**Hand-over note, customer visit: operator of assisted-living flats**

Residents trip over shoes in the hall and can't bend to pick them up. The operator wants a household robot on wheels, with one arm and a gripper, that finds shoes and puts them away. They will take a pilot series of 100 a year. Build cost should stay under 7,000 euros each, with the first year's tooling shared out over the series.

What they need:

- **Shoes:** one at a time, up to 0.5 kg, and up to 75 mm across where it is gripped.
- **Reach:** it can't drive onto boot trays, so it must pick shoes off the floor up to 400 mm ahead of its own front. It puts them on shelves up to 800 mm high, and has to see what already stands there.
- **Room:** it drives through gaps of 450 mm between furniture and parks under a wall shelf 800 mm above the floor.
- **Carrying:** a caretaker lifts it alone, so 18 kg at most.
- **Driving:** at least 0.3 m/s with the arm folded, over door sills of 12 mm. It mustn't tip on a 6 degree ramp, wherever the arm is.
- **Power:** two hours on a charge, and full again within four. The docks are already installed: 28 V, two contacts 40 mm apart and 52 mm above the floor, with an infrared beacon.
- **Safety:** a power cut must drop neither arm nor shoe. An adult must reach the stop control without kneeling. It must notice stairs, and mustn't crush a hand or a pet. No cable may hang outside, where laces catch.
- **Dirt:** the halls are dry and heated, but soles bring in grit and water. There should be a place on board for socks and brushes that washes clean.

How it is built and who supplies it is up to us.

## Design

## What the hall asks of the machine

A 450 mm gap less 35 mm a side for steering leaves a round base of 380. The worst arm load is a shoe held level at full stretch. The 400 mm floor reach sets the arm's length and the 800 mm shelf sets the eye's height, yet everything must fold under 800.

## A body that grows

A camera that looks onto an 800 mm shelf must stand above it, so a fixed mast can't park under one. An arm that swings flat and only rises on a column would need some 800 mm of stroke from floor to shelf, which a parked body of that height can't hold. A carriage on a fixed tower would lift the arm but leave the camera low.

So the whole outer tower, with head and arm, rides 300 mm up an inner column. The camera's tilt axis goes from 693 to 993 mm, and the parked top is at 726.

The moving part weighs about 7.5 kg with a shoe, or 74 N. A 0.125 N m motor on a 4 mm lead gives 2π × 0.125 × 0.9 / 0.004 = 177 N; I rate it at 150. One 15 mm rail carries two blocks 69 mm apart. With the arm stretched forward they hold about 19 N m, or 19 / 0.069 = 275 N each.

## An arm that folds beside the tower

The wheels already turn the robot about the vertical, so the first joint, J1, rolls the arm about a level, forward axis. Shoulder pitch, elbow, forearm roll, wrist pitch and tool roll follow.

With the fingers pointing down, a grip 400 mm ahead of the bumper puts the wrist axis 457 mm in front of the shoulder and 252 below it, a distance of 522. Links of 280 and 338 give 618 and still fold up beside the tower.

The upper arm is a channel milled from 6061, closed by a nylon cover. A tube would be stiffer, but its cables couldn't be reached. Loaded across its flat side by about 12 N m, the pocketed section sees roughly 50 MPa, against a yield of about 275.

## Three strong joints, three bought ones

Level and stretched, the estimated masses times their levers are 0.52×0.14 + 0.75×0.28 + 0.37×0.45 + 0.26×0.62 + 0.41×0.72 + 0.5×0.82 = 1.32 kg m, or 13 N m at the shoulder. J1 sees the same when the arm points sideways. The elbow needs about 6.

| Joint | Needs | Rated |
|---|---|---|
| J1, J2 | 13 N m | 16 |
| J3 | 6 | 16 |
| J4, J5 | 1.6 | 2 |
| J6, shoe hanging 150 mm to one side | 0.7 | 2 |

J1 to J3 share one cartridge: a 0.2 N m frameless motor and a 120:1 strain-wave gear. That gives 0.2 × 120 × 0.7 = 16.8 N m, and the gear is rated at 16. A 0.25 N m brake on the motor holds 30 at the joint. A crossed roller bearing takes the tilting load, about 15 N m at J1; its margin is to be confirmed with the supplier. A smaller elbow unit would save mass but add a second set of parts.

The last three joints are bought hollow servos, which the cost aim favours. The forearm would put about 5 N m of bending on J4's own bearings. Two thin 30 × 37 bearings take it instead, and an Oldham coupling passes on only torque.

## Holding a shoe without power

A directly driven gripper opens when the current goes. Here one worm turns two 24-tooth wheels, each swinging a finger on a parallelogram. The worm's lead angle is 3.6 degrees, a slope of 1/16 = 0.063, below a friction of about 0.1 for greased steel on bronze. So it locks. Its pitch diameter is 16 mm, 18 over the thread, because one of 12 mm, at 1/12 = 0.083, would lock with little to spare; that costs some 15% of the grip. Whether it holds while the robot shakes over a sill is to be tested.

The motor gives 0.15 × 24 × 0.34 = 1.2 N m, which is 1.2 / (2 × 0.045) = 13.3 N at each finger. At a friction of 0.5 the rubber pads hold 13.3 N; the shoe weighs 4.9.

## Standing firm on a small base

Softly sprung drive wheels would let the robot lean whenever the arm swings out. These rest against upper stops, so the tyres, 300 mm apart, carry it firmly. Light springs only follow hollows, 5.8 mm down. Each wheel's pivot lies 50 ahead of the axle and 75 above the floor, so driving forward presses the tyre on with 75/50 = 1.5 times its pull.

Two omni wheels stand in front. Two more trail on a sprung yoke, so that they can't lift the tyres off, and runners ahead of them climb sills. The chassis is a 3 mm steel disc, 2.5 kg before its openings: weight where it steadies the robot.

The 15 W gearmotors turn at 570 degrees a second, which on an 80 mm tyre is 0.40 m/s. Rated torque gives 2 × 0.8 / 0.04 = 40 N; a 6 degree ramp asks for about 16, or 18.5 at the limit of 18 kg.

## What a hundred a year pays for

Every 10,000 euros of tooling adds 100 to each robot. So only the two base shells and the tray get injection moulds, with draft on their walls; the tray's silicone liner and the tyres are pressed in simple moulds. Most other covers are sintered in PA12, which needs no tool and allows undercuts and cable ways.

Arm root, shoulder and elbow are hollow and carry the cartridges, so they are sand-cast in A356 with 3.5 mm walls and machined at their seats. Mast and tower sleeve are extrusions. Plates are laser-cut or milled, and precise round parts are turned.

## Leads inside, and ways to stop

Each cartridge has a lined 7 mm bore for three 2.2 mm bus leads and one 1.5 mm coaxial cable. Plug housings go on after threading. An energy chain hanging inside feeds the moving tower.

The stop key sits 627 mm high in the tower's back. It breaks the 12 V supply that holds the brakes open and the motor relays closed. A rubber edge under the tower reverses the lift at 10 N. A sunk button on the arm's root frees a chosen joint if someone is trapped, but only while the robot is switched on. With the robot off no joint can be chosen, so J1 to J3 and the lift must each get a sunk brake button on a small 12 V battery, for a helper who holds up the arm or tower. The tower's 7.5 kg can then be lifted by hand, as the ball screw runs back. Where the buttons sit, and how the battery's wires reach each brake past its driver, which is dead without power, has to be worked out. Eight slanted sensors round the base watch the floor; the foremost sees it 69 mm ahead of the front casters.

## Building it and opening it

Cartridges and mast are built on the bench. The chassis takes wheels, boards and mast; then come deck, shells, tower, tray and head. Arm root and shoulder follow, then the rest of the arm, built aside; the upper arm's cover closes last. The battery leaves through a door below, the rear shell comes off by itself, and link covers open the arm.

## Check against the note

- **Shoe:** 0.5 kg is within every joint's rating; the jaws open 84 mm. Met, if skin and wrist brakes add no more than 16 − 13 = 3 N m at the shoulder and 2 − 1.6 = 0.4 at J4 and J5, which is to be recalculated. Whether a shoe held far from its balance point turns in the pads is to be tested.
- **Floor reach:** 507 mm ahead of the bumper on a level floor. Met.
- **Shelf:** the raised shoulder is at 767 mm. With the arm level and the hand pointing ahead, the hand's axis lies 58 higher, at 825, and the arm can rise from there; the camera is at 993. Met.
- **Gap and height:** 380 wide, 726 high. Met. When it turns on the spot, the folded elbow sweeps a radius of about 220, beyond the base.
- **Mass:** nominally 13.9 kg; my sum of the pieces is nearer 15.8. Ballast and the other changes may bring it to 18, the limit. Met without them; with them it is to be weighed.
- **Speed:** 0.40 m/s, capped at 0.3 for stairs. Met.
- **Sills:** I expect 15 mm going forward, with good grip. To be tested. It must turn round to come back.
- **Ramp:** missed. Parked it should stand 17 degrees, but with the arm slanting up and out it falls at an estimated 5 to 6. The controller shortens the reach on slopes, so that 8 degrees are left. Ballast low in the base, in the corner away from the arm, must cure it without that help: 18 − 15.8 = 2.2 kg is free, less the other changes. Its weight and place have to be worked out, and every pose is to be recalculated with skin and wrist brakes on the arm, also those to the rear, where the sprung yoke can give way; if it still falls, an elbow stop must cut the stretch toward the 522 mm that the floor reach needs.
- **Two hours:** 21.6 V × 5 Ah = 108 Wh allows 54 W on average. To be tested.
- **Recharge:** 5 Ah at 2 A takes 2.5 h plus the taper, about 3 h. Met on paper.
- **Dock:** contacts 40 apart at 52 high, with a beacon receiver above; the charger is laid out for the 28 V and fills the pack to 25.2. Met.
- **Power cut:** missed at the wrist. Lift, J1 to J3 and the shoe are held. J4 to J6 have no brakes, so the wrist may sag. These servos must be bought with power-off brakes for 2 N m, which may lengthen the wrist. By how much has to be worked out with the supplier, as the leads bend right behind them. Then it is to be tested.
- **Stop control:** 627 mm high with the tower down, 927 when it is up, within the 600 to 1,700 of ISO 13850. Met.
- **Stairs:** I estimate a 49 mm stop, against 69 of warning. Wet soles may halve the grip and double that to 98, so the controller caps the speed at 0.3 m/s: 98 × 0.75² = 55. To be tested.
- **Crushing:** missed. Under the tower it depends on the edge and the lift's control; the arm has no touch sensor of its own, and with the robot off its brakes can't be freed. Its links must get a pressure-sensitive skin that stops and reverses the joints. How that covers the joints, clears the folded links and gets its leads inside has to be worked out. Edge and skin are to be tested.
- **Cables:** none outside. Met.
- **Grit and water:** seals and brushes are to be tested; the tray's liner lifts out to wash. Met there.
- **Cost:** not costed, so the 7,000 euros aren't shown. Few moulds, one shared cartridge and bought wrist servos serve the aim, but parts, assembly and a hundredth of the tooling must be priced before release, with the changes above.

The model that follows doesn't have the brake buttons and their battery, the skin, the wrist brakes, the ballast or the elbow stop. All of them guard people, so each one holds up its release.

design.py (build123d, millimetres) builds the pieces and their assembly, and ends with product, the parts list, where each made piece names the folder of its shop programs. Its other words: bodies: what moves as one, the first standing still; joins: how the copies of a body hold; joints: a tree, each at 0 in the pose drawn; stops: copies that meet at the end of a range; loops: pins that close a linkage; couples: gears, screws, belts and cables; rolls: how it runs on the floor; springs: their two ends; cables: drawn only; order: each copy with the way it comes from, and how far; show: about six seconds of the product at work; along: threaded on before the wire is fixed; bends: pressed aside as the other moves; yearly: how many are made in a year; spec: the ratings, loads, sizes and flows of such a product; drives: what moves each axis; tools: tool points with their payload. Part 1 of 5:

FILE: design.py
"""A one-armed household robot that tidies shoes: wheeled base, telescopic tower, camera head, six-axis arm, gripper."""
import math
from functools import cache

from build123d import *


# ---------------------------------------------------------------- base
BASE_R, SKIRT_Z, DECK_Z = 190, 22, 140
WALL, SEAM, DRAFT = 2.5, 0.4, 1
DECK_R, DECK_T, DECK_SKIN, DECK_RIM_R = 186.5, 10, 3, 172
DECK_UNDER = DECK_Z - DECK_T
SLOT_Z, SLOT_BACK = (90, 112), -68
BUMPER_R, BUMPER_X, BUMPER_Z = 193, 166, (20, 77)
BUMPER_WINDOW, BUMPER_WINDOW_Z = (76, 15), 42
EYE_Z = 125
TRAY_AT, TRAY_R, TRAY_CORNER, TRAY_HIGH, TRAY_SLOPE, LINER_T = (-20, 4), 157, 42, 44.5, 4, 1.5
CHASSIS_R, CHASSIS_Z, CHASSIS_T = 184, 25, 3
FLOOR = CHASSIS_Z + CHASSIS_T
SHELL_SCREW_R, FEET_TOP, LUGS_UNDER = 178, FLOOR + 12, DECK_UNDER - 3
FRONT_FEET, REAR_FEET = (190, 350), (10, 45, 135, 170)  # degrees from +x
FRONT_LUGS, REAR_LUGS = (184, 240, 300, 356), (4, 55, 125, 176)
DECK_RIB_X, DECK_RIB_Y, DECK_RIB = -80, -60, 12
POST_D, POST_SUNK, POST_THREAD, FRONT_POST = 6, 3, 7, (44, -116)
POSTS = [(s * x, y) for x, y in (FRONT_POST, (-DECK_RIB_X, DECK_RIB_Y), (162, 75), (80, 160)) for s in (-1, 1)]
TRAY_SCREWS = [(DECK_RIB_X, TRAY_AT[1] + s * 80) for s in (-1, 1)]
LINER_SCREWS = [(x, DECK_RIB_Y) for x in (-130, 0, 130)]
SCANNER_AT, SCANNER_EARS = (0, -152), 26
PANEL_Y, PANEL_Z, PANEL = 183, 82, 76  # rear panel
CONTACTS, ROCKER_AT, ROCKER_HOLE, REAR_EYE_Z = [(-20, 52), (20, 52)], (-20, 98), (19.3, 13), 98
GUIDE_X, GUIDE_Y, GUIDE_LONG, GUIDE_H, BUMPER_TRAVEL = 114, -118, 19, 13, 4
GUIDE_SCREWS, SWITCH_SCREWS = [(x, y) for x in (-9, 9) for y in (-4, 22)], [(-9, -11), (9, -11)]
FRONT_CASTER, REAR_CASTER = (70, -143), (48, 149)  # omni wheels
FRONT_CASTERS, REAR_CASTERS = ([(-x, y), (x, y)] for x, y in (FRONT_CASTER, REAR_CASTER))
CASTER_D, CASTER_W, CASTER_PIN, CASTER_HOOD, CASTER_EARS = 50, 28, (5, 35), 28.5, [(-22, -6), (22, -6)]
# The cliff sensors look outward and meet the floor on R212, 69 ahead of the casters; a stop from 0.4 m/s takes 49 at a friction of 0.6
CLIFF_R, CLIFF_SLANT, CLIFF_SCREW, CLIFF_ANGLES = 172, 55, 9, (35, 90, 145, 210, 256, 270, 282, 330)
RANGER_Y, RANGER_SCREWS = -169, (-20, 20)
BATTERY_AT, BATTERY, PLUG_WAY = (-27, 47), (70, 115, 40), 24
BATTERY_PAD, PAD_SQUEEZED = (50, 100, 5), 3.4
SHELF_Z = CHASSIS_Z + PAD_SQUEEZED + BATTERY[2]
DOOR_T, DOOR_SCREWS = 2, [(BATTERY_AT[0] + s * x, BATTERY_AT[1] + y) for x, y in ((22, -66), (8, 66)) for s in (-1, 1)]
BAY_SCREWS = [(BATTERY_AT[0] + sx * 41, BATTERY_AT[1] + sy * 30) for sx in (-1, 1) for sy in (-1, 1)]
BOARD_T, BOARDS_Z = 1.6, 82
MAIN_AT, MAIN_BOARD, MAIN_HOLES = (-48, 14), (116, 112), (106, 102)
DRIVERS_AT = [(-94, 96), (-50, 96), (-6, 96)]  # left wheel, right wheel, lift
COMPUTER_AT, COMPUTER_HOLES = (0, -83), (80, 44)

# ---------------------------------------------------------------- wheel modules
# The robot stands on its tyres, with the swing arms against their upper stops. Light springs only take the wheels down into a hollow;
# there the pull of a tyre, acting round the high pivot, presses it on with 1.5 times that pull.
WHEEL_D, WHEEL_W, TRACK, RIM_D = 80, 25, 300, 68
AXLE_Z = WHEEL_D / 2
SWING_X, SWING_T, PIVOT, SWING_DOWN = TRACK / 2 - 22, 6, (-50, 35), 7  # pivot from the axle
PIVOT_PIN, PIVOT_PLAY = (6, 24), 0.05
GEARBOX_RISE, GEARBOX_SPAN, GEARBOX_SCREWS = 17, 40, [(14, -8), (14, 8), (44, 0)]
TAIL_END, TAIL_TOP, SPRING_Y, SPRING_FITTED = 42, 17, 28, 30
WHEEL_SPRING = dict(wire=0.7, outer=11, active_coils=14, free_length=66, fitted_length=SPRING_FITTED)  # 9 N at the wheel
BUMPER_SPRING = dict(wire=0.6, outer=8, active_coils=9, free_length=26, fitted_length=20)
WELL_X, WELL_Y, WELL_TOP = TRACK / 2 + 16, (-47.5, 45.5), 87.5  # inside
WELL_SCREWS = [(TRACK / 2 + x, y) for x in (-6, 12) for y in (-56, 54)]

# The rear casters trail on one yoke, which rests on a set screw. It gives way at 47 N, twice their load, and rises 8,
# so that the casters can't take the weight off the tyres.
YOKE_PIVOT, YOKE_UP, YOKE_BEAM, YOKE_SPRING_Y, ARCH_W = (115, 43), 13, (124, 146), 136, 22
YOKE_SPRING = dict(wire=1.6, outer=16, active_coils=5, free_length=39, fitted_length=22)
YOKE_REST = FLOOR + 1  # set on a flat floor, so that the front casters just touch
ARCH_SCREWS = [(x, y) for x in (-6, 6) for y in (YOKE_PIVOT[0], 153.5)]
RUNNER = ((-16, 6), (-38, 17))  # heel and toe, from the casters' axle and the floor

# ---------------------------------------------------------------- tower and lift
TOWER_AT, TOWER, TOWER_EDGE, TOWER_SHOULDER = (78, 48), (118, 156), 8, 18
TOWER_Z, CAP_LEAN = (148, 652), 29
SLEEVE_Z, SLEEVE_WALL = (166, 612), 2  # butt seams between skirt, sleeve and cap
GLASS_W, GLASS_T, GLASS_Z = 101, 3, 152
DISPLAY, DISPLAY_Z = (84, 150, 4), 520
GRILLE = (82, 24)
EDGE, EDGE_Z, EDGE_LEAD = (110, 146), (143, 152), (-25, 71)
PLINTH, PLINTH_CORNER, PLINTH_Z = (108, 138), 16, 129
COLUMN, COLUMN_CORNER, COLUMN_TOP, COLUMN_T = (98, 134), 14, 490, 0.8
COLUMN_GAP, GUIDE_PAD, BRUSH_FOOT = 2, (24, 10), 7
STAY_Z, STAY_LUG = (COLUMN_TOP - 12, COLUMN_TOP - 2), 5
STOP_Z = 627.5  # in the back of the tower's cap
COLUMN_SCREWS = [(x, PLINTH_Z + 4) for x in (-20, 20)]
PLINTH_SCREWS = [(sx * 30, sy * 74) for sx in (-1, 1) for sy in (-1, 1)]
PORTS = [(sx * 52.5, sy * 65) for sx in (-1, 1) for sy in (-1, 1)]
CROWN_T, CAP_SCREWS = 3, [(sx * 34, y) for sx in (-1, 1) for y in (-6, 52)]
HUB_BOARD_AT, HUB_BOARD, HUB_BOARD_HOLES = (-15, -32), (72, 40), (-31, 31)
STROKE, LEAD = 300, 4
RAIL_Y, RAIL_Z, RAIL_LONG, RAIL_PITCH = 70, 140, 450, 40  # MGN15 rail
RAIL_HOLES = [RAIL_Z + 25 + RAIL_PITCH * k for k in range(11)]
MAST_AT, MAST, MAST_Z = (75, RAIL_Y), (40, 44), (122, 594)
MAST_FACE = MAST_AT[0] - MAST[0] / 2
MAST_PORTS = [(MAST_AT[0] + sx * 15, RAIL_Y + sy * 17) for sx in (-1, 1) for sy in (-1, 1)]
PORT_THREAD, MAST_BORE, CHAIN_BORE = 12, 20, 13
PLATE_T = 10  # foot and top plate
FOOT_Z = MAST_Z[0] - PLATE_T
PILLARS = [(64 + sx * 40, RAIL_Y + sy * 30) for sx in (-1, 1) for sy in (-1, 1)]
SCREW_AT, THRUST_Z, NEMA_17 = (58, 10), (157, 171), 31
THRUST_R, THRUST_PCD, PILLAR_D = 25, 44, 14
SCREW_FLOAT = 1  # between the end of the ball screw's thread and its upper bearing
BLOCKS_Z, BLOCK_HOLES, BLOCK_GRIP = (175, 244), (25, 20), 4  # MGN15C blocks
SPINE_X, SPINE_T, SPINE_W, SPINE_Z = TOWER_AT[0] - TOWER[0] / 2 + SLEEVE_WALL, 6, 56, (EDGE_Z[1], 500)
CARRIAGE_X, CARRIAGE_W, CARRIAGE_Z = (SPINE_X + SPINE_T, MAST_FACE - 16), 36, (153, 270)
FIN_W, FIN_H = 9, 5  # the part of the carriage that runs in the column's slit
SPINE_SCREWS = [(RAIL_Y, 178 + 16 * k) for k in range(6)]
SLEEVE_SCREWS = [(RAIL_Y + s * 23, z) for s in (-1, 1) for z in (200, 260)]
BRACKET_T, BRACKET_SCREWS = 8, [(35.5, RAIL_Y + s * 12) for s in (-1, 1)]
NUT_D, NUT_LONG, NUT_FLANGE, NUT_PCD = 26, 34, (46, 28, 10), 36  # SFK1004 ball nut
BUFFER_H, LOW_BUFFER, HIGH_BUFFER = 16, (36, RAIL_Y), (48, 34)  # 300 N/mm: weight and peak force squeeze one by 1.3
SPACER_H = CARRIAGE_Z[0] - BUFFER_H - MAST_Z[0]
HOME_AT, HOME_SCREWS, FLAG_DEEP = (35.5, 83), [(0, 11), (0, 18)], 6  # a pin in the carriage breaks the beam 4 over the buffer
CHAIN_X, CHAIN_Y, CHAIN_EARS = 110, (75, 20), 11  # fixed end, moving end

# ---------------------------------------------------------------- head
PAN_AT, HEAD_W, HEAD_Y, HEAD_Z, HEAD_CORNER, RIM_DEEP = (78, 68), 130, (-74, 62), (662, 726), 18, 4
KEY_D, MICROPHONES = 56, (78, 90)
TILT_Y, TILT_Z, TILT_POSE = -80, 693, 12
BAR_W, BAR_H, BAR_FRONT, BAR_EDGE = 118, 54, 36, 14
LENSES, PROJECTOR, PANE = (-33, -21, 33), (18, 10), (86, 22)
HOOD_SCREWS = [(sx * 44, y) for sx in (-1, 1) for y in (-35, 35)]
BAR_SCREWS = [(sx * 24, sz * 17) for sx in (-1, 1) for sz in (-1, 1)]
CHEEK_X, HORN_PCD, HEAD_FLOOR = (59.7, 62.4), 12, 4

# ---------------------------------------------------------------- arm
SHOULDER_AT = (-64, -80, 467)
UPPER_ARM, FOREARM, CROOK_FROM_ELBOW, WRIST_DROP, WRIST_REACH, GRIP_Z = 280, 338, 120, 58, 50, 150
UPPER_POSE, FOREARM_POSE, TOOL_POSE = 41, 228, 8  # degrees from +y toward +z
BARREL_R, SMALL_R, CAST_WALL = 32, 23, 3.5
UPPER_SIDE, FOREARM_SIDE = 62, 51  # from the arm's middle plane to the links' inner faces
SHOULDER_NECK, ELBOW_NECK = (31, 47), (28, 55)  # radius, length
ROOT_R, ROOT_BOSS_R = 46, 27
ROOT_PCD, ROOT_BORE, HUB_CABLE_BORE, LINK_WALL = 32, 18, 12, 2
UPPER_LINK = dict(long=UPPER_ARM, r=BARREL_R, wide=47, floor=10.5, beam=15, thick=22, posts=(40, 140, 240))
FORE_LINK = dict(long=FOREARM - CROOK_FROM_ELBOW, r=SMALL_R, wide=37, floor=6, beam=10, thick=15, posts=(32, 109, 186))
BAY_WALL, BAY_WEB = 3.5, 3  # of the pockets in both links
CLIPS, CLIP_UP = [(34, 13), (UPPER_ARM - 34, 13)], 4.5  # hold the leads in the upper arm
CROOK_PCD, WRIST_CAP_D, WRIST_CAP_SCREWS = 34, 38, 14
WAIST_ROUND, CROOK_BLEND = 6, 8  # along the upper arm's inner edges, and in the crook's inner corner
GROOVE, BARREL_SEAM, WRIST_SEAM = (0.8, 0.4), 36, -15  # seams on the small barrels and round the wrist's left side

# Joint cartridge of J1, J2 and J3, along its axis from the output face
CAN_R, HUB_D, HUB_T, RATIO = 23, 38, 5.5, 120
SPLINE_R, SPLINE_Z, CUP_R, MOUNT_PCD = 30, (-31.7, -26.7), 22, 54  # flat strain wave gear, size 17
OUTPUT_PCD, FLEX_PCD, FLANGE_PCD, SHIELD_PCD, BRAKE_PCD = 30, 15.5, 43, 42, 32
FLANGE_Z, ROLLER_Z, CLAMP_GAP, FLEX_BOSS_Z, HEADS_Z, MOUTH_Z = (-10, -6), (-19, -11), 0.2, -21.6, -23.7, -36
STATOR_Z, ROTOR_BEARINGS_Z, SHIELD_Z, WASHER_ROOM = (-57.5, -37.5), (-37.5, -61.5), (-62, -59), 1.2
MAGNETS_Z, GEAR_BEARING = (STATOR_Z[0] + 2, STATOR_Z[1] - 2), (15, 21, 4)
TUBE_D, TUBE_BORE, LINER_BORE, SHAFT_BORE = 9, 7.5, 7, 10
INNER_SEAL = (TUBE_D, 13, 3)  # in the rotor shaft, on the cable tube: keeps the gear's grease from encoder and brake
BRAKE_Z, DISC_Z, MAGNET_Z = (-71.7, -63.7), (-72.8, -72.2), (-74.7, -73.2)
DISC_TRACK, MAGNET_TRACK = 11, 7.2  # radii at which the two encoders' chips read
DRIVER_Z, DRIVER_D, DRIVER_BORE, PLUG_HIGH = -76.2, 42, 9, 8.8  # a mated JST PHD plug
BRAKE_SUNK, STANDOFF_H, STANDOFF_THREAD = 2.2, BRAKE_Z[0] - DRIVER_Z, 3
BUS_LEAD, BUS_BEND = 2.2, 7  # a twisted lead of four FEP cores, AWG 24 and 0.9 thick, and the radius of its bends
TIE_Z = (1.2, 3.7)  # of a cable tie, over its anchor's seat
SLIP = 0.02  # off the radius of a spigot
TIGHT, SNUG = 0.02, 0.01  # off the bore for a pressed dowel, and for a bearing (N7)

# Hollow bus servo of J4, J5, J6 and the neck, from the joint's plane
SERVO_D, SERVO_FLANGE_D, SERVO_FLANGE_Z, SERVO_PCD = 32, 43, (-5.5, -3), 38
HORN_D, HORN_UP, TOOL_PCD, CABLE_BORE = 26, 1, 20, 8
ARM_SERVO_LONG, NECK_SERVO_LONG = 46, 26

# Two 6706 bearings carry the forearm on a journal of the elbow; from the joint's plane
J4_BEARING, J4_BEARINGS_Z, J4_SUNK, J4_FLANGE_Z, J4_PCD = (30, 37, 4), (-18, -4.4), 20, (-3.4, -SEAM), 50
# The J4 servo gives only torque, through a greased Oldham coupling that lets it lie 0.8 off the axis and 0.6 off along it
DOG, DOG_PLAY, DOG_FLOAT, OLDHAM_BORE, OLDHAM_ROOM = (21, 5), 0.03, 0.6, 10, 27.6
DOG_HUB_Z, DOG_TOPS, SLIDER_D, SLIDER_Z = (HORN_UP - J4_SUNK, -16.5), (-11.5, -5.7), 24, (-14.5, -9.1)
SLIDER_BORE = 12  # the slider floats round the end of the journal's cable bush

# Gripper, along the tool from the plane of J6
PALM, PALM_Z = (82, 30), (60, 98)
POD_Z, POD_W, POD_DEEP, POD_CAMERA_Y = (31, 58), 90, 86, 71
LINK_LONG, LINK_OPEN, JAW_OPEN, FINGER_TIP = 45, 50, 84, 165
LINK_W, LINK_T, LINK_Y, DRIVE_PIN = 9, 3, 5.3, 7
CRANK_AT, FOLLOWER_AT = (20, 80), (33, 72)
MODULE, WHEEL_TEETH, WORM_D, WORM_Z, WHEEL_FACE, BACKLASH = 1, 24, 16, (72, 88), 7, 0.15
WHEEL_HUB_D, WHEEL_HUB_W, GUARD_D, GUARD_FROM, WORM_BLOCK = 18.6, 10, 30, 9.4, 22
TEETH_ROOM, TEETH_ROOM_W = MODULE * (WHEEL_TEETH + 3), WHEEL_FACE + 0.6
WORM_SLOT = (1.2, 1.2)  # a screwdriver opens the fingers without power, through the palm's face
WORM_LEAD = math.pi * MODULE
HELIX = math.degrees(math.atan(MODULE / WORM_D))
PALM_SCREWS, FLANGE_SCREW_Z, SET_SCREW_Z = [(sx * 14, z) for sx in (-1, 1) for z in (22, 55)], 9, 66
POD_SCREWS = [(-22, 52), (22, 52)]

# ---------------------------------------------------------------- standard sizes
PITCH = {2: 0.4, 2.5: 0.45, 3: 0.5, 4: 0.7, 5: 0.8, 8: 1.25}
CLEAR = {2: 2.4, 2.2: 2.6, 2.5: 2.9, 2.9: 3.4, 3: 3.4, 4: 4.5, 5: 5.5}
PILOT = {2.2: 1.7, 2.9: 2.3}
CAP_HEAD = {2: 3.8, 2.5: 4.5, 3: 5.5, 4: 7, 5: 8.5}
BEARINGS = {"608": (8, 22, 7), "6801": (12, 21, 5), "688": (8, 16, 5), "624": (4, 13, 5), "6702": GEAR_BEARING, "6706": J4_BEARING}

X, Y, Z = Vector(1, 0, 0), Vector(0, 1, 0), Vector(0, 0, 1)
ADD, CUT, KEEP = Mode.ADD, Mode.SUBTRACT, Mode.INTERSECT
ORIGIN = [(0, 0)]
PLAN, SIDE = Plane.XY, Plane.YZ  # sketches in (x, y) rise along z, those in (y, z) along x
FRONT = Plane.XZ  # sketches in (x, z) rise along -y


# ================================================================ features
def polar(r, degrees):
    return r * math.cos(math.radians(degrees)), r * math.sin(math.radians(degrees))


def ring(pcd, count, start=0, at=(0, 0)):
    """The points of a bolt circle."""
    return [(at[0] + x, at[1] + y) for x, y in (polar(pcd / 2, start + 360 * k / count) for k in range(count))]


def grid(size, at=(0, 0)):
    """The corners of a rectangular hole pattern."""
    return [(at[0] + sx * size[0] / 2, at[1] + sy * size[1] / 2) for sx in (-1, 1) for sy in (-1, 1)]


def drafted(sketch, start, end, mode=ADD, on=PLAN, draft=DRAFT):
    """Extrudes a sketch from one height to another, narrowing by a mould's draft."""
    extrude(on.offset(start) * sketch, end - start, taper=draft, mode=mode)


def pad(sketch, start, end, mode=ADD, on=PLAN):
    """Extrudes a sketch between two heights over a plane."""
    extrude(on.offset(min(start, end)) * sketch, abs(end - start), dir=on.z_dir, mode=mode)


def rounds(d, start, end, at=ORIGIN, mode=ADD, on=PLAN):
    with BuildSketch() as circles:
        with Locations(*at):
            Circle(d / 2)
    pad(circles.sketch, start, end, mode, on)


def holes(d, start, end, at=ORIGIN, on=PLAN):
    rounds(d, start, end, at, CUT, on)


def plate(size, r, at):
    with BuildSketch() as shape:
        with Locations(at):
            RectangleRounded(*size, r) if r else Rectangle(*size)
    return shape.sketch


def slab(size, start, end, r=0, at=ORIGIN, mode=ADD, on=PLAN):
    with BuildSketch() as plates:
        with Locations(*at):
            RectangleRounded(*size[:2], r) if r else Rectangle(*size[:2])
    pad(plates.sketch, start, end, mode, on)


def block(x, y, z, mode=ADD, r=0):
    slab((abs(x[1] - x[0]), abs(y[1] - y[0])), *z, r, [(sum(x) / 2, sum(y) / 2)], mode)


def outline(corners):
    """A polygon; a third number rounds that corner."""
    with BuildSketch() as shape:
        Polygon(*[c[:2] for c in corners], align=None)
        for x, y, r in (c for c in corners if len(c) == 3):
            fillet(shape.vertices().sort_by_distance((x, y, 0))[0], r)
    return shape.sketch


def chamfered(profile):
    """The (radius, z) points of a turned profile; a third number chamfers that corner."""
    points = []
    for k, corner in enumerate(profile):
        here = Vector(corner[:2])
        sides = [Vector(profile[(k + step) % len(profile)][:2]) - here for step in (-1, 1)]
        spots = [here + side.normalized() * corner[2] for side in sides] if len(corner) == 3 else [here]
        points += [(round(p.X, 4), round(p.Y, 4)) for p in spots]
    return points


def turned(profile, mode=ADD, on=PLAN):
    revolve(on * (FRONT * outline(chamfered(profile))), Axis(on.origin, on.z_dir), mode=mode)


def tapped(d, face, depth, at, on=PLAN):
    """Blind threads with their core holes; a negative depth goes down from the face."""
    holes(d, face, face + depth, at, on)
    holes(d - PITCH[d], face, face + depth + math.copysign(2 * PITCH[d], depth), at, on)


def countersunk(d, face, depth, at, on=PLAN):
    """Holes for ISO 10642 heads; a negative depth goes down from the face."""
    head, shank = 1.12 * d, CLEAR[d] / 2
    seat = face + math.copysign(head - shank, depth)
    for x, y in at:
        profile = [(0, face), (head, face), (shank, seat), (shank, face + depth), (0, face + depth)]
        turned(profile, CUT, Plane(on.location * Pos(x, y)))


def frame(origin, x, z):
    return Location(Plane(origin, x, z))


def make_ring(bore, outside, z):
    with BuildPart() as part:
        rounds(outside, *z)
        holes(bore, *z)
    return part.part


# ================================================================ standard parts
def make_screw(standard, d, long):
    head = {"ISO4762": CAP_HEAD.get(d, 0), "ISO7380": 1.9 * d, "ISO10642": 2.24 * d, "TAPPING": 1.9 * d, "ISO4026": d}[standard] / 2
    r, tip = d / 2, [(d / 2, 0.12 * d - long), (0.38 * d, -long), (0, -long)]
    profile = {
        "ISO4762": [(0, d), (head, d, 0.1 * d), (head, 0), (r, 0), *tip],
        "ISO7380": [(0, 0.55 * d), (0.4 * d, 0.55 * d), (0.87 * d, 0.22 * d), (head, 0.08 * d), (head, 0), (r, 0), *tip],
        "ISO10642": [(0, 0), (head, 0), (r, r - head), *tip],
        "ISO4026": [(0, 0), (r, 0), *tip],
        "TAPPING": [(0, 0.83 * d), (0.62 * d, 0.83 * d), (head, 0.48 * d), (head, 0), (r, 0), (r, 0.8 * d - long), (0.1 * d, -long), (0, -long)],
    }[standard]
    top = profile[0][1]
    with BuildPart() as screw:
        turned(profile)
        with BuildSketch(PLAN.offset(top)):
            if standard == "TAPPING":
                Rectangle(0.9 * d, 0.22 * d)
                Rectangle(0.22 * d, 0.9 * d)
            else:
                RegularPolygon((0.45 if standard == "ISO4762" else 0.3) * d, 6)
        extrude(amount=-0.4 * d, mode=CUT)
    return screw.part


def make_bush(d, long):
    """A flanged nylon bush that keeps a cable off the edge of a hole of that diameter."""
    ribs = d / 2 + 0.04  # drawn crushed flat
    with BuildPart() as bush:
        turned([(0.36 * d, -long), (ribs, -long, 0.2), (ribs, 0), (0.58 * d, 0), (0.58 * d, 0.4), (0.36 * d, 0.4)])
    return bush.part


def make_nut(d, flats, high):
    with BuildPart() as nut:
        with BuildSketch():
            RegularPolygon(flats / 2, 6, major_radius=False)
            Circle(d / 2, mode=CUT)
        extrude(amount=high)
    return nut.part


def make_bearing(number, which, balls=0):
    bore, outside, wide = BEARINGS[number]
    r, gap = (bore / 2, 0) if which == "inner" else (outside / 2, 0.05)
    race = round(bore + 0.32 * (outside - bore), 1) / 2 + gap
    ridge = [(race, wide / 2 - balls), (race + balls, wide / 2), (race, wide / 2 + balls)] if balls else []
    with BuildPart() as part:
        turned([(r, 0), (race, 0), *ridge, (race, wide), (r, wide)])
    return part.part


# ================================================================ base
def on_rim(angles):
    return [polar(SHELL_SCREW_R, a) for a in angles]


def caster_place(at):
    """A caster's hood is open toward the rim."""
    return Pos(*at) * Rot(0, 0, 180 * (at[1] < 0))


def cliff_place(angle):
    return Rot(0, 0, angle) * Pos(CLIFF_R, 0, FLOOR)


def in_plan(place, points):
    return [tuple((place * Pos(x, y)).position)[:2] for x, y in points]


CASTER_SCREWS = [p for at in FRONT_CASTERS for p in in_plan(caster_place(at), CASTER_EARS)]
GUIDES_SCREWS = [(s * GUIDE_X + x, GUIDE_Y + y) for s in (-1, 1) for x, y in GUIDE_SCREWS]
WELLS_SCREWS = [(s * x, y) for s in (-1, 1) for x, y in WELL_SCREWS]
SENSOR_SCREWS = [p for a in CLIFF_ANGLES for p in in_plan(cliff_place(a), [(0, CLIFF_SCREW)])] + [(x, RANGER_Y) for x in RANGER_SCREWS]


def make_chassis():
    """A steel disc that carries everything and keeps the robot upright."""
    (front, rear), gearbox, tail = WELL_Y, SWING_X - 17, SWING_X + SWING_T + 1
    opening = [(gearbox, front), (WELL_X, front), (WELL_X, rear), (tail, rear), (tail, 22), (gearbox, 22)]
    with BuildPart() as chassis:
        rounds(2 * CHASSIS_R, CHASSIS_Z, FLOOR)
        for s in (-1, 1):
            pad(outline([(s * x, y, 3) for x, y in opening]), CHASSIS_Z, FLOOR, CUT)
        for casters, play in ((FRONT_CASTERS, 0.6), (REAR_CASTERS, 2)):
            slab((CASTER_PIN[1] + play, 2 * CASTER_HOOD + 10.4 + play), CHASSIS_Z, FLOOR, 0.5, [(x, y + math.copysign(5, y)) for x, y in casters], CUT)
        holes(11, CHASSIS_Z, FLOOR, [polar(CLIFF_R + 2, a) for a in CLIFF_ANGLES])
        slab((5, 32), CHASSIS_Z, FLOOR, 2, [(x, COMPUTER_AT[1]) for x in range(-30, 31, 10)], CUT)  # air inlet
        slab([v + 1 for v in BATTERY], CHASSIS_Z, FLOOR, 2, [BATTERY_AT], CUT)
        slab((PLUG_WAY, 34), CHASSIS_Z, FLOOR, 4, [(BATTERY_AT[0], BATTERY_AT[1] - BATTERY[1] / 2)], CUT)
        for a in REAR_LUGS:  # ways for the driver to the rear shell's upper screws
            slab((16, 8), CHASSIS_Z, FLOOR, 3, [(SHELL_SCREW_R + 4, 0)], CUT, PLAN.rotated((0, 0, a)))
        holes(3, CHASSIS_Z, FLOOR, DOOR_SCREWS)
        holes(5, CHASSIS_Z, FLOOR, [(0, YOKE_SPRING_Y)])
        holes(CLEAR[5], CHASSIS_Z, FLOOR, PILLARS)
        small = CASTER_SCREWS + ARCH_SCREWS + GUIDES_SCREWS + WELLS_SCREWS + BAY_SCREWS + SENSOR_SCREWS + POSTS
        holes(CLEAR[3], CHASSIS_Z, FLOOR, small + grid(COMPUTER_HOLES, COMPUTER_AT) + on_rim(FRONT_FEET + REAR_FEET))
    return chassis.part


def half_shell(side, feet, lugs):
    """Half of the round wall, with feet on the chassis and lugs under the deck."""
    inner = BASE_R - WALL
    wall = [(inner + 0.35, SKIRT_Z), (BASE_R, SKIRT_Z, 1.5), (BASE_R, DECK_Z, 1.5), (inner + 0.25, DECK_Z), (inner, LUGS_UNDER), (inner, FEET_TOP)]
    revolve(FRONT * outline(wall), Axis.Z)
    block((-200, 200), (side * SEAM / 2, -side * 200), (0, 200), CUT)
    with BuildSketch() as boss:
        with Locations((SHELL_SCREW_R, 0)):
            Circle(3.6)
    for a in feet:
        for part in (boss.sketch, plate((10, 2.2), 0, (SHELL_SCREW_R + 5.5, 0))):
            drafted(part, FEET_TOP, FLOOR, on=PLAN.rotated((0, 0, a)))
    lug = outline([(SHELL_SCREW_R - 3.6, -3.6, 3.5), (inner + 1, -3.6), (inner + 1, 3.6), (SHELL_SCREW_R - 3.6, 3.6, 3.5)])
    for a in lugs:
        pad(lug, LUGS_UNDER, DECK_UNDER, on=PLAN.rotated((0, 0, a)))
    holes(PILOT[2.9], FLOOR, FEET_TOP, on_rim(feet))
    holes(CLEAR[2.9], LUGS_UNDER, DECK_UNDER, on_rim(lugs))


def make_front_shell():
    with BuildPart() as shell:
        half_shell(-1, FRONT_FEET, FRONT_LUGS)
        drafted(plate((400, SLOT_Z[1] - SLOT_Z[0]), 0, (0, sum(SLOT_Z) / 2)), BASE_R + 1, -SLOT_BACK, CUT, FRONT, 0.6)
        drafted(plate((2 * BUMPER_X + 3.6, 2 * BUMPER_Z[1] + 3.6), 0, (0, 0)), BASE_R + 1, 80, CUT, FRONT, 0.6)
        eye = Plane((0, 0, EYE_Z), X, -Y)
        turned([(0, 180), (4.1, 180), (4.1, BASE_R - 1.4), (7.5, BASE_R + 0.2), (0, BASE_R + 0.2)], CUT, eye)
    return shell.part


def make_rear_shell():
    with BuildPart() as shell:
        drafted(plate((PANEL + 6, PANEL + 6), 8, (0, PANEL_Z)), -BASE_R, WALL - PANEL_Y, on=FRONT)  # sunk panel
        turned([(BASE_R - 0.5, 30), (200, 30), (200, 125), (BASE_R - 0.5, 125)], CUT)
        half_shell(1, REAR_FEET, REAR_LUGS)
        drafted(plate((PANEL, PANEL), 5, (0, PANEL_Z)), -BASE_R - 1, -PANEL_Y, CUT, FRONT)
        holes(4.3, -170, -200, CONTACTS, FRONT)
        holes(8.2, -170, -200, [(0, REAR_EYE_Z)], FRONT)
        slab(ROCKER_HOLE, -170, -200, 0, [ROCKER_AT], CUT, FRONT)
        vents = [(s * x, 95) for s in (-1, 1) for x in range(54, 111, 8)]
        slab((3, 40), -120, -200, 1.2, vents, CUT, FRONT)  # air outlet
    return shell.part


def deck_pockets():
    with BuildSketch() as pockets:
        Circle(DECK_RIM_R)
        with Locations((DECK_RIB_X, FRONT_POST[1])):
            Rectangle(DECK_RIB, 400, align=(Align.CENTER, Align.MIN), mode=CUT)
        with Locations((0, DECK_RIB_Y), (0, FRONT_POST[1])):
            Rectangle(400, DECK_RIB, mode=CUT)
        with Locations(*POSTS[:2]):
            Rectangle(DECK_RIB, 100, align=(Align.CENTER, Align.MAX), mode=CUT)
        fillet([v for v in pockets.vertices() if abs(v.Y) > 1], 9)
    return pockets.sketch


def in_tower(points):
    return [(TOWER_AT[0] + x, TOWER_AT[1] + y) for x, y in points]


def make_deck():
    with BuildPart() as deck:
        rounds(2 * DECK_R, DECK_UNDER, DECK_Z)
        pad(deck_pockets(), DECK_UNDER, DECK_Z - DECK_SKIN, CUT)
        slab([v + SEAM for v in PLINTH], DECK_UNDER, DECK_Z, PLINTH_CORNER + SEAM / 2, [TOWER_AT], CUT)
        countersunk(3, DECK_Z, -DECK_SKIN, in_tower(PLINTH_SCREWS))
        holes(POST_D + 0.2, DECK_UNDER, DECK_UNDER + POST_SUNK, POSTS)
        holes(PILOT[2.9], DECK_UNDER, DECK_UNDER + 7.5, on_rim(FRONT_LUGS + REAR_LUGS) + LINER_SCREWS)
        holes(3, DECK_UNDER, DECK_Z, TRAY_SCREWS)
    return deck.part


POST_LONG = DECK_UNDER + POST_SUNK - FLOOR
POST_PROFILE = [(0, 0), (POST_D / 2, 0, 0.3), (POST_D / 2, POST_LONG, 0.5), (0, POST_LONG)]


def make_deck_post():
    """Takes a load on the deck straight down to the chassis."""
    with BuildPart() as post:
        turned(POST_PROFILE)
        tapped(3, 0, POST_THREAD, ORIGIN)
    return post.part


def make_slot_liner():
    """The black recess that the laser scanner looks out of."""
    low, high = SLOT_Z
    ears = ring(2 * SCANNER_EARS, 2, at=SCANNER_AT)
    with BuildPart() as liner:
        rounds(2 * (BASE_R - WALL - 0.3), low - 2, high + 2)
        block((-200, 200), (SLOT_BACK + 2, 200), (0, 200), CUT)
        block((-200, 200), (-200, SLOT_BACK), SLOT_Z, CUT)
        for x, y in LINER_SCREWS:
            block((x - 7, x + 7), (SLOT_BACK - 2, SLOT_BACK + 2), (high + 2, DECK_UNDER))
            block((x - 7, x + 7), (SLOT_BACK, y + 5), (DECK_UNDER - 3, DECK_UNDER))
        holes(CLEAR[2.9], high + 5, DECK_UNDER, LINER_SCREWS)
        rounds(POST_D + 3, low, high, POSTS[:2])  # props round the deck's front posts
        holes(POST_D + 0.8, low - 2, high + 2, POSTS[:2])
        rounds(8, low - 8, low - 2, ears)
        holes(PILOT[2.9], low - 8, low, ears)
        holes(37, low - 2, low, [SCANNER_AT])
    return liner.part


def make_bumper():
    low, high = BUMPER_Z
    inner = BUMPER_R - WALL
    section = [(inner, low), (BUMPER_R + 2, low, 1.5), (BUMPER_R + 2, low + 8, 1), (BUMPER_R, low + 10), (BUMPER_R, high, 1.5), (inner, high)]
    with BuildPart() as bumper:
        for s in (-1, 1):  # tongues with a head
            block((s * GUIDE_X - 5, s * GUIDE_X + 5), (-200, GUIDE_Y), (FLOOR + 0.2, FLOOR + 10))
            block((s * GUIDE_X - 8, s * GUIDE_X + 8), (GUIDE_Y, GUIDE_Y + 4), (FLOOR + 0.2, FLOOR + 10))
            block((s * GUIDE_X - 3, s * GUIDE_X + 3), (-200, GUIDE_Y - GUIDE_LONG - 5), (FLOOR + 10, FLOOR + 22))
        slab([v + 4 for v in BUMPER_WINDOW], 184, 200, 3, [(0, BUMPER_WINDOW_Z)], on=FRONT)
        rounds(2 * inner + 2, 0, 100, mode=KEEP)
        revolve(FRONT * outline(section), Axis.Z)
        block((-BUMPER_X, BUMPER_X), (-200, -60), (0, 100), KEEP)
        pad(outline([(-BASE_R, high), (-90, high - 1.5), (-90, high + 1), (-BASE_R, high + 1)]), -200, 200, CUT, SIDE)  # the ends pass under the shell
        slab(BUMPER_WINDOW, 170, 200, 2, [(0, BUMPER_WINDOW_Z)], CUT, FRONT)
    return bumper.part


def make_bumper_guide():
    """Lies over a tongue of the bumper and its spring; the chamber's ends are the stops."""
    with BuildPart() as guide:
        block((-13, 13), (-GUIDE_LONG, 28), (0, GUIDE_H))
        chamfer(guide.edges().filter_by(Axis.Z), 3.5)
        block((-5.3, 5.3), (-GUIDE_LONG, 0), (0, 10.2), CUT)
        block((-8.3, 8.3), (0, 4 + BUMPER_TRAVEL), (0, 10.2), CUT)
        block((-4.3, 4.3), (0, 24), (0, 8.6), CUT)
        holes(PILOT[2.9], 0, GUIDE_H, GUIDE_SCREWS)
        holes(PILOT[2.2], 0, GUIDE_H, SWITCH_SCREWS)
    return guide.part


def make_bumper_switch():
    """A light barrier that a vane of the bumper runs into."""
    with BuildPart() as switch:
        block((-5, 5), (-GUIDE_LONG, 6), (GUIDE_H, GUIDE_H + 10))
        block((-7.5, 7.5), (-GUIDE_LONG - 4.5, 3 - GUIDE_LONG), (GUIDE_H, GUIDE_H + 10))
        block((-4, 4), (-GUIDE_LONG - 5, -GUIDE_LONG), (GUIDE_H, GUIDE_H + 10), CUT)
        slab((24, 6), GUIDE_H, GUIDE_H + 2, at=[(0, SWITCH_SCREWS[0][1])])
        holes(CLEAR[2.2], GUIDE_H, GUIDE_H + 2, SWITCH_SCREWS)
    return switch.part


TRAY_RIM = Plane(Pos(0, 0, TRAY_HIGH) * Rot(TRAY_SLOPE, 0, 0))


def tray_outline(inset):
    with BuildSketch() as shape:
        Circle(TRAY_R - inset)
        split(bisect_by=SIDE.offset(-inset), keep=Keep.BOTTOM)
        fillet(shape.vertices(), TRAY_CORNER - inset)
    return Pos(*TRAY_AT) * shape.sketch


def tray_body(inset, floor, lip=0):
    with BuildPart() as body:
        drafted(tray_outline(inset), 65, floor)
        fillet(body.edges().group_by(Axis.Z)[0], 8 - inset)
        split(bisect_by=TRAY_RIM.offset(lip), keep=Keep.BOTTOM)
    return body.part


def make_tray():
    with BuildPart() as tray:
        add(tray_body(0, 0))
        add(tray_body(WALL, WALL, 1), mode=CUT)
        countersunk(3, WALL, -WALL, TRAY_SCREWS)
    return tray.part


def make_tray_liner():
    """Soft and washable; its lip lies on the tray's rim."""
    with BuildPart() as liner:
        add(tray_body(0, 0, LINER_T))
        split(bisect_by=TRAY_RIM, keep=Keep.TOP)
        add(tray_body(WALL + 0.2, WALL, LINER_T))
        add(tray_body(WALL + 0.2 + LINER_T, WALL + LINER_T, LINER_T + 1), mode=CUT)
    return liner.part


def driver_holes(at=(0, 0)):
    return ring(BRAKE_PCD, 3, 0, at)


def make_battery_bay():
    """A hood that holds the battery down and carries the boards."""
    main, drivers = grid(MAIN_HOLES, MAIN_AT), [p for at in DRIVERS_AT for p in driver_holes(at)]
    with BuildPart() as bay:
        slab([v + 5 for v in BATTERY], FLOOR, SHELF_Z, 4, [BATTERY_AT])
        rounds(9, FLOOR, FLOOR + 12, BAY_SCREWS)
        slab([v + 0.6 for v in BATTERY], FLOOR, SHELF_Z, 2, [BATTERY_AT], CUT)
        slab((PLUG_WAY, 66), -120, 20, 4, [(BATTERY_AT[0], FLOOR)], CUT, FRONT)
        block((-108, 14), (-42, 116), (SHELF_Z, SHELF_Z + WALL), r=6)
        block((-92, -4), (-50, -16), (SHELF_Z, SHELF_Z + WALL), CUT, 6)
        for y in (2, 92):
            pad(outline([(-63, FLOOR + 12), (-63, SHELF_Z), (-100, SHELF_Z)]), -y - 1, -y + 1, on=FRONT)
        rounds(7, SHELF_Z, BOARDS_Z, main)
        rounds(5, SHELF_Z, BOARDS_Z, drivers)
        holes(PILOT[2.9], SHELF_Z + 2, BOARDS_Z, main)
        holes(PILOT[2.2], SHELF_Z + 2, BOARDS_Z, drivers)
        holes(PILOT[2.9], FLOOR, FLOOR + 12, BAY_SCREWS)
    return bay.part


def make_battery_door():
    """Under the chassis; its rear end narrows to clear the casters' yoke."""
    side = [(37.5, -78, 8), (37.5, 61, 4), (12, 61, 3), (12, 72, 4)]
    with BuildPart() as door:
        pad(Pos(*BATTERY_AT) * outline(side + [(-x, y, r) for x, y, r in reversed(side)]), CHASSIS_Z - DOOR_T, CHASSIS_Z)
        holes(CLEAR[3], CHASSIS_Z - DOOR_T, CHASSIS_Z, DOOR_SCREWS)
    return door.part


def make_battery_pad():
    return make_block(BATTERY_PAD, 3)


def make_battery():
    with BuildPart() as battery:
        slab(BATTERY, 0, BATTERY[2])
        fillet(battery.edges(), 3)
        pad(outline([(-6, 0), (-6, -0.6), (40, -0.6), (40, -0.3), (0, -0.3), (0, 0)]), -8, 8, on=SIDE)  # pull tab, folded flat
    return battery.part


def make_main_board():
    with BuildPart() as board:
        slab(MAIN_BOARD, 0, BOARD_T, 3)
        holes(3.2, 0, BOARD_T, grid(MAIN_HOLES))
    return board.part


def make_vision_computer():
    with BuildPart() as computer:
        rounds(6, 0, 8, grid(COMPUTER_HOLES))
        slab((90, 54), 8, 14, 3)
        slab((60, 42), 14, 30)
        slab((60, 2.5), 18, 30, at=[(0, y) for y in range(-15, 16, 5)], mode=CUT)
        slab((40, 40), 30, 40, 3)
        turned([(8, 32), (19, 32), (19, 40), (8, 40)], CUT)
        holes(3, 0, 7, grid(COMPUTER_HOLES))
    return computer.part


def make_scanner():
    with BuildPart() as scanner:
        slab((40, 40), -22, -2.5, 6)
        slab((62, 10), -10, -8, 4)
        rounds(36, -2.5, 19)
        holes(CLEAR[2.9], -10, -8, ring(2 * SCANNER_EARS, 2))
    return scanner.part


def make_ranger():
    """Stands on two feet, over the middle cliff sensor."""
    with BuildPart() as ranger:
        slab((56, 14), 0, 22, 2)
        slab((28, 14), 0, 9, mode=CUT)
        rounds(8, 7, 8, [(x, BUMPER_WINDOW_Z - FLOOR) for x in (-20, 0, 20)], on=FRONT)
        holes(3, 0, 7, [(x, 0) for x in RANGER_SCREWS])
    return ranger.part


def make_cliff_sensor():
    with BuildPart() as sensor:
        block((-5, 5), (-6, CLIFF_SCREW + 3), (0, 8), r=2)
        rounds(4, -2.5, 2.5, on=PLAN.rotated((0, -CLIFF_SLANT, 0)))
        holes(3, 0, 6, [(0, CLIFF_SCREW)])
    return sensor.part


def make_dock_eye():
    with BuildPart() as eye:
        rounds(8.1, BASE_R - 12, BASE_R - 0.5)
        fillet(eye.edges().sort_by(Axis.Z)[-1], 1)
    return eye.part


CONTACT_PROFILE = [(0, BASE_R - PANEL_Y), (6, BASE_R - PANEL_Y, 0.8), (6, 0), (1.5, 0), (1.5, -2), (2, -2), (2, -10, 0.5), (0, -10)]


def make_charging_contact():
    with BuildPart() as contact:
        turned(CONTACT_PROFILE)
    return contact.part


def make_stop_key():
    with BuildPart() as key:
        turned([(0, 14), (12, 14, 2), (12, 8), (7, 8), (7, 1), (10, 1), (10, 0), (8, 0), (8, -12), (7, -12), (7, -26), (0, -26)])
    return key.part


def make_power_switch():
    with BuildPart() as switch:
        slab((7.8, 4.8), -17, -11)
        slab((19, 12.7), -11, 0)
        slab((21, 15), 0, 2)
        pad(outline([(-8.3, 2), (8.3, 2), (8.3, 5), (-8.3, 3)]), -5, 5, on=FRONT)
    return switch.part


# ================================================================ casters and wheel modules
HOOD_UNDER, CASTER_AXLE = CHASSIS_Z - 7, [(0, CASTER_D / 2)]


def caster_hood():
    pin, wide = CASTER_PIN
    with BuildPart() as hood:
        rounds(2 * CASTER_HOOD, -wide / 2, wide / 2, CASTER_AXLE, on=SIDE)
        block((-30, 30), (-30, 16), (HOOD_UNDER, 60), KEEP)
        holes(CASTER_D + 4, -CASTER_W / 2 - 0.3, CASTER_W / 2 + 0.3, CASTER_AXLE, SIDE)
        holes(pin - 2 * TIGHT, -wide / 2, wide / 2, CASTER_AXLE, SIDE)
    return hood.part


def make_caster_mount():
    """A hood that rises through the chassis; its ears bear on the chassis from below."""
    pin, wide = CASTER_PIN
    with BuildPart() as mount:
        block((-26, 26), (-18, 6), (HOOD_UNDER, CHASSIS_Z), r=3)
        slab((wide, 60), HOOD_UNDER, CHASSIS_Z, mode=CUT)
        add(caster_hood())
        for s in (-1, 1):
            holes(pin + 0.6, s * wide / 2, s * 30, CASTER_AXLE, SIDE)
            holes(pin + 2.5, s * wide / 2, s * (wide / 2 + 1.5), CASTER_AXLE, SIDE)
        holes(PILOT[2.9], HOOD_UNDER, CHASSIS_Z, CASTER_EARS)
    return mount.part


def make_caster_yoke():
    """Two hoods on a beam. A runner ahead of each wheel lifts it onto a sill."""
    (pin, wide), (x, y), (py, pz), (front, rear) = CASTER_PIN, REAR_CASTER, YOKE_PIVOT, YOKE_BEAM
    heel, toe = [(y + ahead, z) for ahead, z in RUNNER]
    runner = outline([(*heel, 3), (y - 8, heel[1], 3), (y + 6, HOOD_UNDER), (y + 6, HOOD_UNDER + 3), (toe[0], HOOD_UNDER + 3, 1), (*toe, 1)])
    ear = outline([(py - 6, pz + 6, 5), (py - 6, pz - 6, 5), (front, YOKE_REST), (rear, YOKE_REST), (rear, pz + 1.5), (front, pz + 6)])
    with BuildPart() as yoke:
        with Locations(*REAR_CASTERS):
            add(caster_hood())
        block((wide / 2 - x - 1, x - wide / 2 + 1), YOKE_BEAM, (YOKE_REST, pz + 1.5))
        for s in (-1, 1):
            pad(ear, s * (ARCH_W / 2 + 0.3), s * wide / 2, on=SIDE)
            pad(runner, s * (x + CASTER_W / 2 + 0.3), s * (x + wide / 2), on=SIDE)
        holes(pin - 2 * TIGHT, -wide / 2, wide / 2, [YOKE_PIVOT], SIDE)
        holes(YOKE_SPRING["outer"] + 1, pz, pz + 2, [(0, YOKE_SPRING_Y)])
    return yoke.part


def make_yoke_arch():
    """Stands over the yoke's beam: pivot, seat of the spring, and in the spring a peg that ends the yoke's way up."""
    (py, pz), front, rear = YOKE_PIVOT, YOKE_BEAM[0] - 2, YOKE_BEAM[1] + 3.5
    seat = pz + YOKE_SPRING["fitted_length"]
    corners = [(py - 7, FLOOR), (front, FLOOR), (front, seat, 3), (rear, seat, 3), (rear, FLOOR), (rear + 8, FLOOR), (rear + 8, FEET_TOP), (rear + 3, FEET_TOP + 5),
               (rear + 3, seat + 5, 5), (front - 3, seat + 5, 5), (front - 3, pz + 7, 2), (py - 7, pz + 7, 6)]
    with BuildPart() as arch:
        rounds(YOKE_SPRING["outer"] - 2 * YOKE_SPRING["wire"] - 1.8, pz, seat, [(0, YOKE_SPRING_Y)])
        split(bisect_by=Plane(Pos(0, py, pz) * Rot(YOKE_UP, 0, 0)))
        pad(outline(corners), -ARCH_W / 2, ARCH_W / 2, on=SIDE)
        holes(CASTER_PIN[0] + PIVOT_PLAY, -ARCH_W, ARCH_W, [YOKE_PIVOT], SIDE)
        holes(PILOT[2.9], FLOOR, FLOOR + 11, ARCH_SCREWS)
    return arch.part


def make_caster_wheel():
    """Two staggered rows of free rollers round a hub with ball bearings; drawn in one piece"""
    rim, axis, half = CASTER_D / 2, CASTER_D / 2 - 6, 8
    with BuildPart() as roller:
        with BuildSketch():
            Circle(rim)
            with Locations((axis, 0)):
                Rectangle(10, 2 * half, align=(Align.MIN, Align.CENTER), mode=KEEP)
        revolve(axis=Axis((axis, 0, 0), Y))
    with BuildPart() as wheel:
        rounds(2 * axis + 3, 3 - CASTER_W / 2, CASTER_W / 2 - 3)
        rounds(14, -CASTER_W / 2, CASTER_W / 2)
        for row, start in ((-CASTER_W / 4, 0), (CASTER_W / 4, 36)):
            with Locations((0, 0, row)), PolarLocations(0, 5, start):
                add(roller.part)
        holes(CASTER_PIN[0] + 0.06, -CASTER_W, CASTER_W)
    return wheel.part


GEARBOX_HOLES = [tuple(Vector(p).rotate(Axis.Z, 180 - GEARBOX_RISE))[:2] for p in GEARBOX_SCREWS]

def make_wheel_gearmotor():
    with BuildPart() as motor:
        with BuildSketch():
            with Locations((GEARBOX_SPAN / 2, 0)):
                SlotCenterToCenter(GEARBOX_SPAN, 30)
        extrude(amount=-14)
        rounds(28, -56, -14, [(GEARBOX_SPAN, 0)])
        rounds(15.9, 0, SWING_T)
        holes(8.06, -12, SWING_T)
        holes(3, -8, 0, GEARBOX_SCREWS)
    return motor.part


HUB_FROM, SHAFT_END = TRACK / 2 - WHEEL_W / 2 - SWING_X, 26


def make_wheel_shaft():
    with BuildPart() as shaft:
        rounds(8, -11.9, SHAFT_END)
        block((3, 5), (-5, 5), (HUB_FROM, SHAFT_END), CUT)
        holes(3, SHAFT_END - 10, SHAFT_END)
    return shaft.part


def make_wheel():
    outer = HUB_FROM + WHEEL_W
    with BuildPart() as wheel:
        rounds(RIM_D, HUB_FROM, outer)
        with BuildSketch(PLAN.offset(HUB_FROM)):
            Circle(RIM_D / 2 - 3)
            Circle(9, mode=CUT)
            for a in (0, 60, 120):
                Rectangle(RIM_D, 3, rotation=a, mode=CUT)
        extrude(amount=WHEEL_W, mode=CUT)
        with BuildSketch(PLAN.offset(HUB_FROM)):
            Circle(4.1)
            split(bisect_by=SIDE.offset(3.1), keep=Keep.BOTTOM)
        extrude(amount=SHAFT_END - HUB_FROM, mode=CUT)
        holes(CLEAR[3], SHAFT_END, outer)
        holes(8, SHAFT_END + 4, outer)
    return wheel.part


def make_tyre():
    with BuildPart() as tyre:
        turned([(RIM_D / 2, 0), (WHEEL_D / 2, 0, 1.5), (WHEEL_D / 2, WHEEL_W, 1.5), (RIM_D / 2, WHEEL_W)])
        holes(4, 0, WHEEL_W, ring(WHEEL_D, 24, 7.5))  # tread
    return tyre.part


def make_swing_arm():
    """Carries the gearmotor. The spring stands on its tail, whose end bears the robot in the well above and meets the chassis below."""
    (px, pz), top, down = PIVOT, TAIL_TOP, math.radians(SWING_DOWN)
    under = pz + (FLOOR - AXLE_Z - pz) / math.cos(down) + (TAIL_END - px) * math.tan(down)
    corners = [(px - 7, pz + 7, 6), (px - 7, 14, 10), (-10, -15, 10), (14, -15, 8), (18, under, 2), (TAIL_END, under), (TAIL_END, top),
               (SPRING_Y + 2.5, top), (SPRING_Y + 2.5, top + 6, 1), (SPRING_Y - 2.5, top + 6, 1), (SPRING_Y - 2.5, top),
               (-14, top, 20), (px + 5, pz + 7, 6)]
    with BuildPart() as arm:
        pad(outline(corners), 0, SWING_T)
        holes(16.2, 0, SWING_T)
        holes(PIVOT_PIN[0] - TIGHT, 0, SWING_T, [PIVOT])
        holes(CLEAR[3], 0, SWING_T, GEARBOX_HOLES)
    return arm.part


SWING_MIDDLE, WELL_PIVOT = SWING_X + SWING_T / 2, (PIVOT[0], AXLE_Z + PIVOT[1])
FORK_X = [SWING_MIDDLE + s * PIVOT_PIN[1] / 2 for s in (-1, 1)]


def make_wheel_well(side):
    (front, rear), nose, stop = WELL_Y, PIVOT[0] - 14, AXLE_Z + TAIL_TOP
    seat, roof = stop + SPRING_FITTED, WELL_TOP + WALL
    with BuildPart() as well:
        pad(outline([(front - WALL, FLOOR), (rear + WALL, FLOOR), (rear + WALL, roof, 12), (front - WALL, roof, 20)]), SWING_X - 6, WELL_X + WALL, on=SIDE)
        pad(outline([(nose, FLOOR), (front, FLOOR), (front + 12, WELL_TOP), (nose, WELL_TOP, 10)]), *FORK_X, on=SIDE)
        slab((9, 14), FLOOR, FLOOR + 12, 3, [(x, y - math.copysign(2, y)) for x, y in WELL_SCREWS])
        pad(outline([(front, 0), (rear, 0), (rear, WELL_TOP, 12 - WALL), (front, WELL_TOP, 20 - WALL)]), 100, WELL_X, CUT, SIDE)
        rounds(14, *FORK_X, [WELL_PIVOT], on=SIDE)
        pad(outline([(nose + 3, 0), (-30, 0), (-30, WELL_TOP - 4), (nose + 3, WELL_TOP - 4, 7)]), SWING_X - 0.3, SWING_X + SWING_T + 0.3, CUT, SIDE)
        block((100, SWING_X), (-58, -40), (0, 67.5), CUT)  # room for the gearbox
        block((SWING_X, SWING_X + SWING_T + 3), (-52, -40), (0, 64), CUT)  # and for the head of its screw
        rounds(14, seat, roof - 1.5, [(SWING_MIDDLE, SPRING_Y)])
        rounds(8, seat - 20, seat, [(SWING_MIDDLE, SPRING_Y)])  # keeps the long spring straight
        rest = [(TAIL_END - 6, stop), (rear, stop), (rear, FLOOR), (rear + 6, FLOOR), (rear + 6, stop + 8), (rear + 1, stop + 20), (TAIL_END - 6, stop + 6)]
        pad(outline(rest), SWING_X - 2, SWING_X + SWING_T + 2, on=SIDE)
        holes(PIVOT_PIN[0] + PIVOT_PLAY, *FORK_X, [WELL_PIVOT], SIDE)
        rounds(PIVOT_PIN[0] + 5, FORK_X[1], WELL_X + WALL, [WELL_PIVOT], on=SIDE)
        holes(PIVOT_PIN[0] + 1.5, FORK_X[1], WELL_X + WALL, [WELL_PIVOT], SIDE)  # way for the pin and its drift
        holes(PILOT[2.9], FLOOR, FLOOR + 12, WELL_SCREWS)
        if side < 0:
            mirror(about=SIDE, mode=Mode.REPLACE)
    return well.part


def make_spring(wire, outer, fitted_length, **_):
    return make_ring(outer - 2 * wire, outer, (0, fitted_length))


def make_wheel_spring():
    return make_spring(**WHEEL_SPRING)


def make_yoke_spring():
    return make_spring(**YOKE_SPRING)


def make_bumper_spring():
    return make_spring(**BUMPER_SPRING)


def make_pin(d, long):
    with BuildPart() as pin:
        turned([(0, 0), (d / 2, 0, 0.3), (d / 2, long, 0.3), (0, long)])
    return pin.part


# ================================================================ lift
PILLAR_LONG = FOOT_Z - FLOOR
PILLAR_PROFILE = [(0, 0), (PILLAR_D / 2, 0, 0.5), (PILLAR_D / 2, PILLAR_LONG, 0.5), (0, PILLAR_LONG)]
THRUST_FOOT = MAST_Z[0] - 1
THRUST_PROFILE = [(17, THRUST_FOOT, 0.5), (THRUST_R - 0.05, THRUST_FOOT, 0.4), (THRUST_R - 0.05, THRUST_Z[1], 0.5), (11, THRUST_Z[1], 0.5),
                  (11, THRUST_Z[0]), (9.5, THRUST_Z[0]), (9.5, THRUST_Z[0] - 4), (17, THRUST_Z[0] - 4)]
THRUST_CAP_T, COUPLING_Z, COUPLING_SCREWS = 3, (123, 148), [(0, 129), (0, 142)]
THRUST_WINDOW = Plane((0, 0, sum(COUPLING_Z) / 2), Z, X - Y)


def make_pillar():
    with BuildPart() as pillar:
        turned(PILLAR_PROFILE)
        tapped(5, 0, PORT_THREAD, ORIGIN)
        tapped(5, PILLAR_LONG, -PORT_THREAD, ORIGIN)
    return pillar.part


def make_mast_foot():
    top = MAST_Z[0]
    motor = grid((NEMA_17, NEMA_17), SCREW_AT)  # NEMA 17 face
    with BuildPart() as foot:
        pad(outline([(30, -20, 8), (88, -20, 8), (112, 30, 8), (112, 108, 8), (16, 108, 8), (16, 30, 8)]), FOOT_Z, top)
        holes(2 * THRUST_R, THRUST_FOOT, top, [SCREW_AT])
        holes(22.1, FOOT_Z, top, [SCREW_AT])
        holes(MAST_BORE, FOOT_Z, top, [MAST_AT])
        holes(CLEAR[3], FOOT_Z, top, motor)
        holes(6, FOOT_Z + 5.5, top, motor)
        holes(3, FOOT_Z, top, ring(THRUST_PCD, 4, 0, SCREW_AT))
        holes(CLEAR[5], FOOT_Z, top, PILLARS + MAST_PORTS)
        holes(4, FOOT_Z, top, [LOW_BUFFER])
        holes(3, FOOT_Z, top, in_plan(Pos(*HOME_AT), HOME_SCREWS))
    return foot.part


def mast_section():
    with BuildSketch() as void:
        with Locations((MAST_AT[0] + 1, RAIL_Y)):
            Rectangle(MAST[0] - 7, MAST[1] - 5)
        with Locations(*MAST_PORTS):
            Rectangle(9.4, 9.4, mode=CUT)
        fillet(void.vertices(), 2)
    with BuildSketch() as section:
        with Locations(MAST_AT):
            RectangleRounded(*MAST, 3)
        add(void.sketch, mode=CUT)
        with Locations(*MAST_PORTS):
            Circle(2.1, mode=CUT)
    return section.sketch


def make_mast():
    low, high = MAST_Z
    with BuildPart() as mast:
        pad(mast_section(), low, high)
        holes(5, low, low + PORT_THREAD, MAST_PORTS)
        holes(5, high - PORT_THREAD, high, MAST_PORTS)
        holes(3, MAST_FACE, MAST_FACE + 6, [(RAIL_Y, z) for z in RAIL_HOLES], SIDE)
        holes(3, -MAST_BACK, 5 - MAST_BACK, STAY_SCREWS, FRONT)
    return mast.part


def make_top_plate():
    low, top = MAST_Z[1], MAST_Z[1] + PLATE_T
    chain = (CHAIN_X, CHAIN_Y[0])
    with BuildPart() as plate:
        pad(outline([(41, -7, 8), (75, -7, 8), (96, 48, 10), (120, 58, 6), (120, 94, 6), (41, 94, 8)]), low, top)
        holes(18, low, top, [SCREW_AT])
        holes(22 - SNUG, low + 2, top, [SCREW_AT])
        holes(MAST_BORE, low, top, [MAST_AT])
        holes(CHAIN_BORE, low, top, [chain])
        holes(CLEAR[5], low, top, MAST_PORTS)
        holes(4, low, top, [HIGH_BUFFER])
        holes(3, low, top, ring(2 * CHAIN_EARS, 2, 90, chain))
    return plate.part
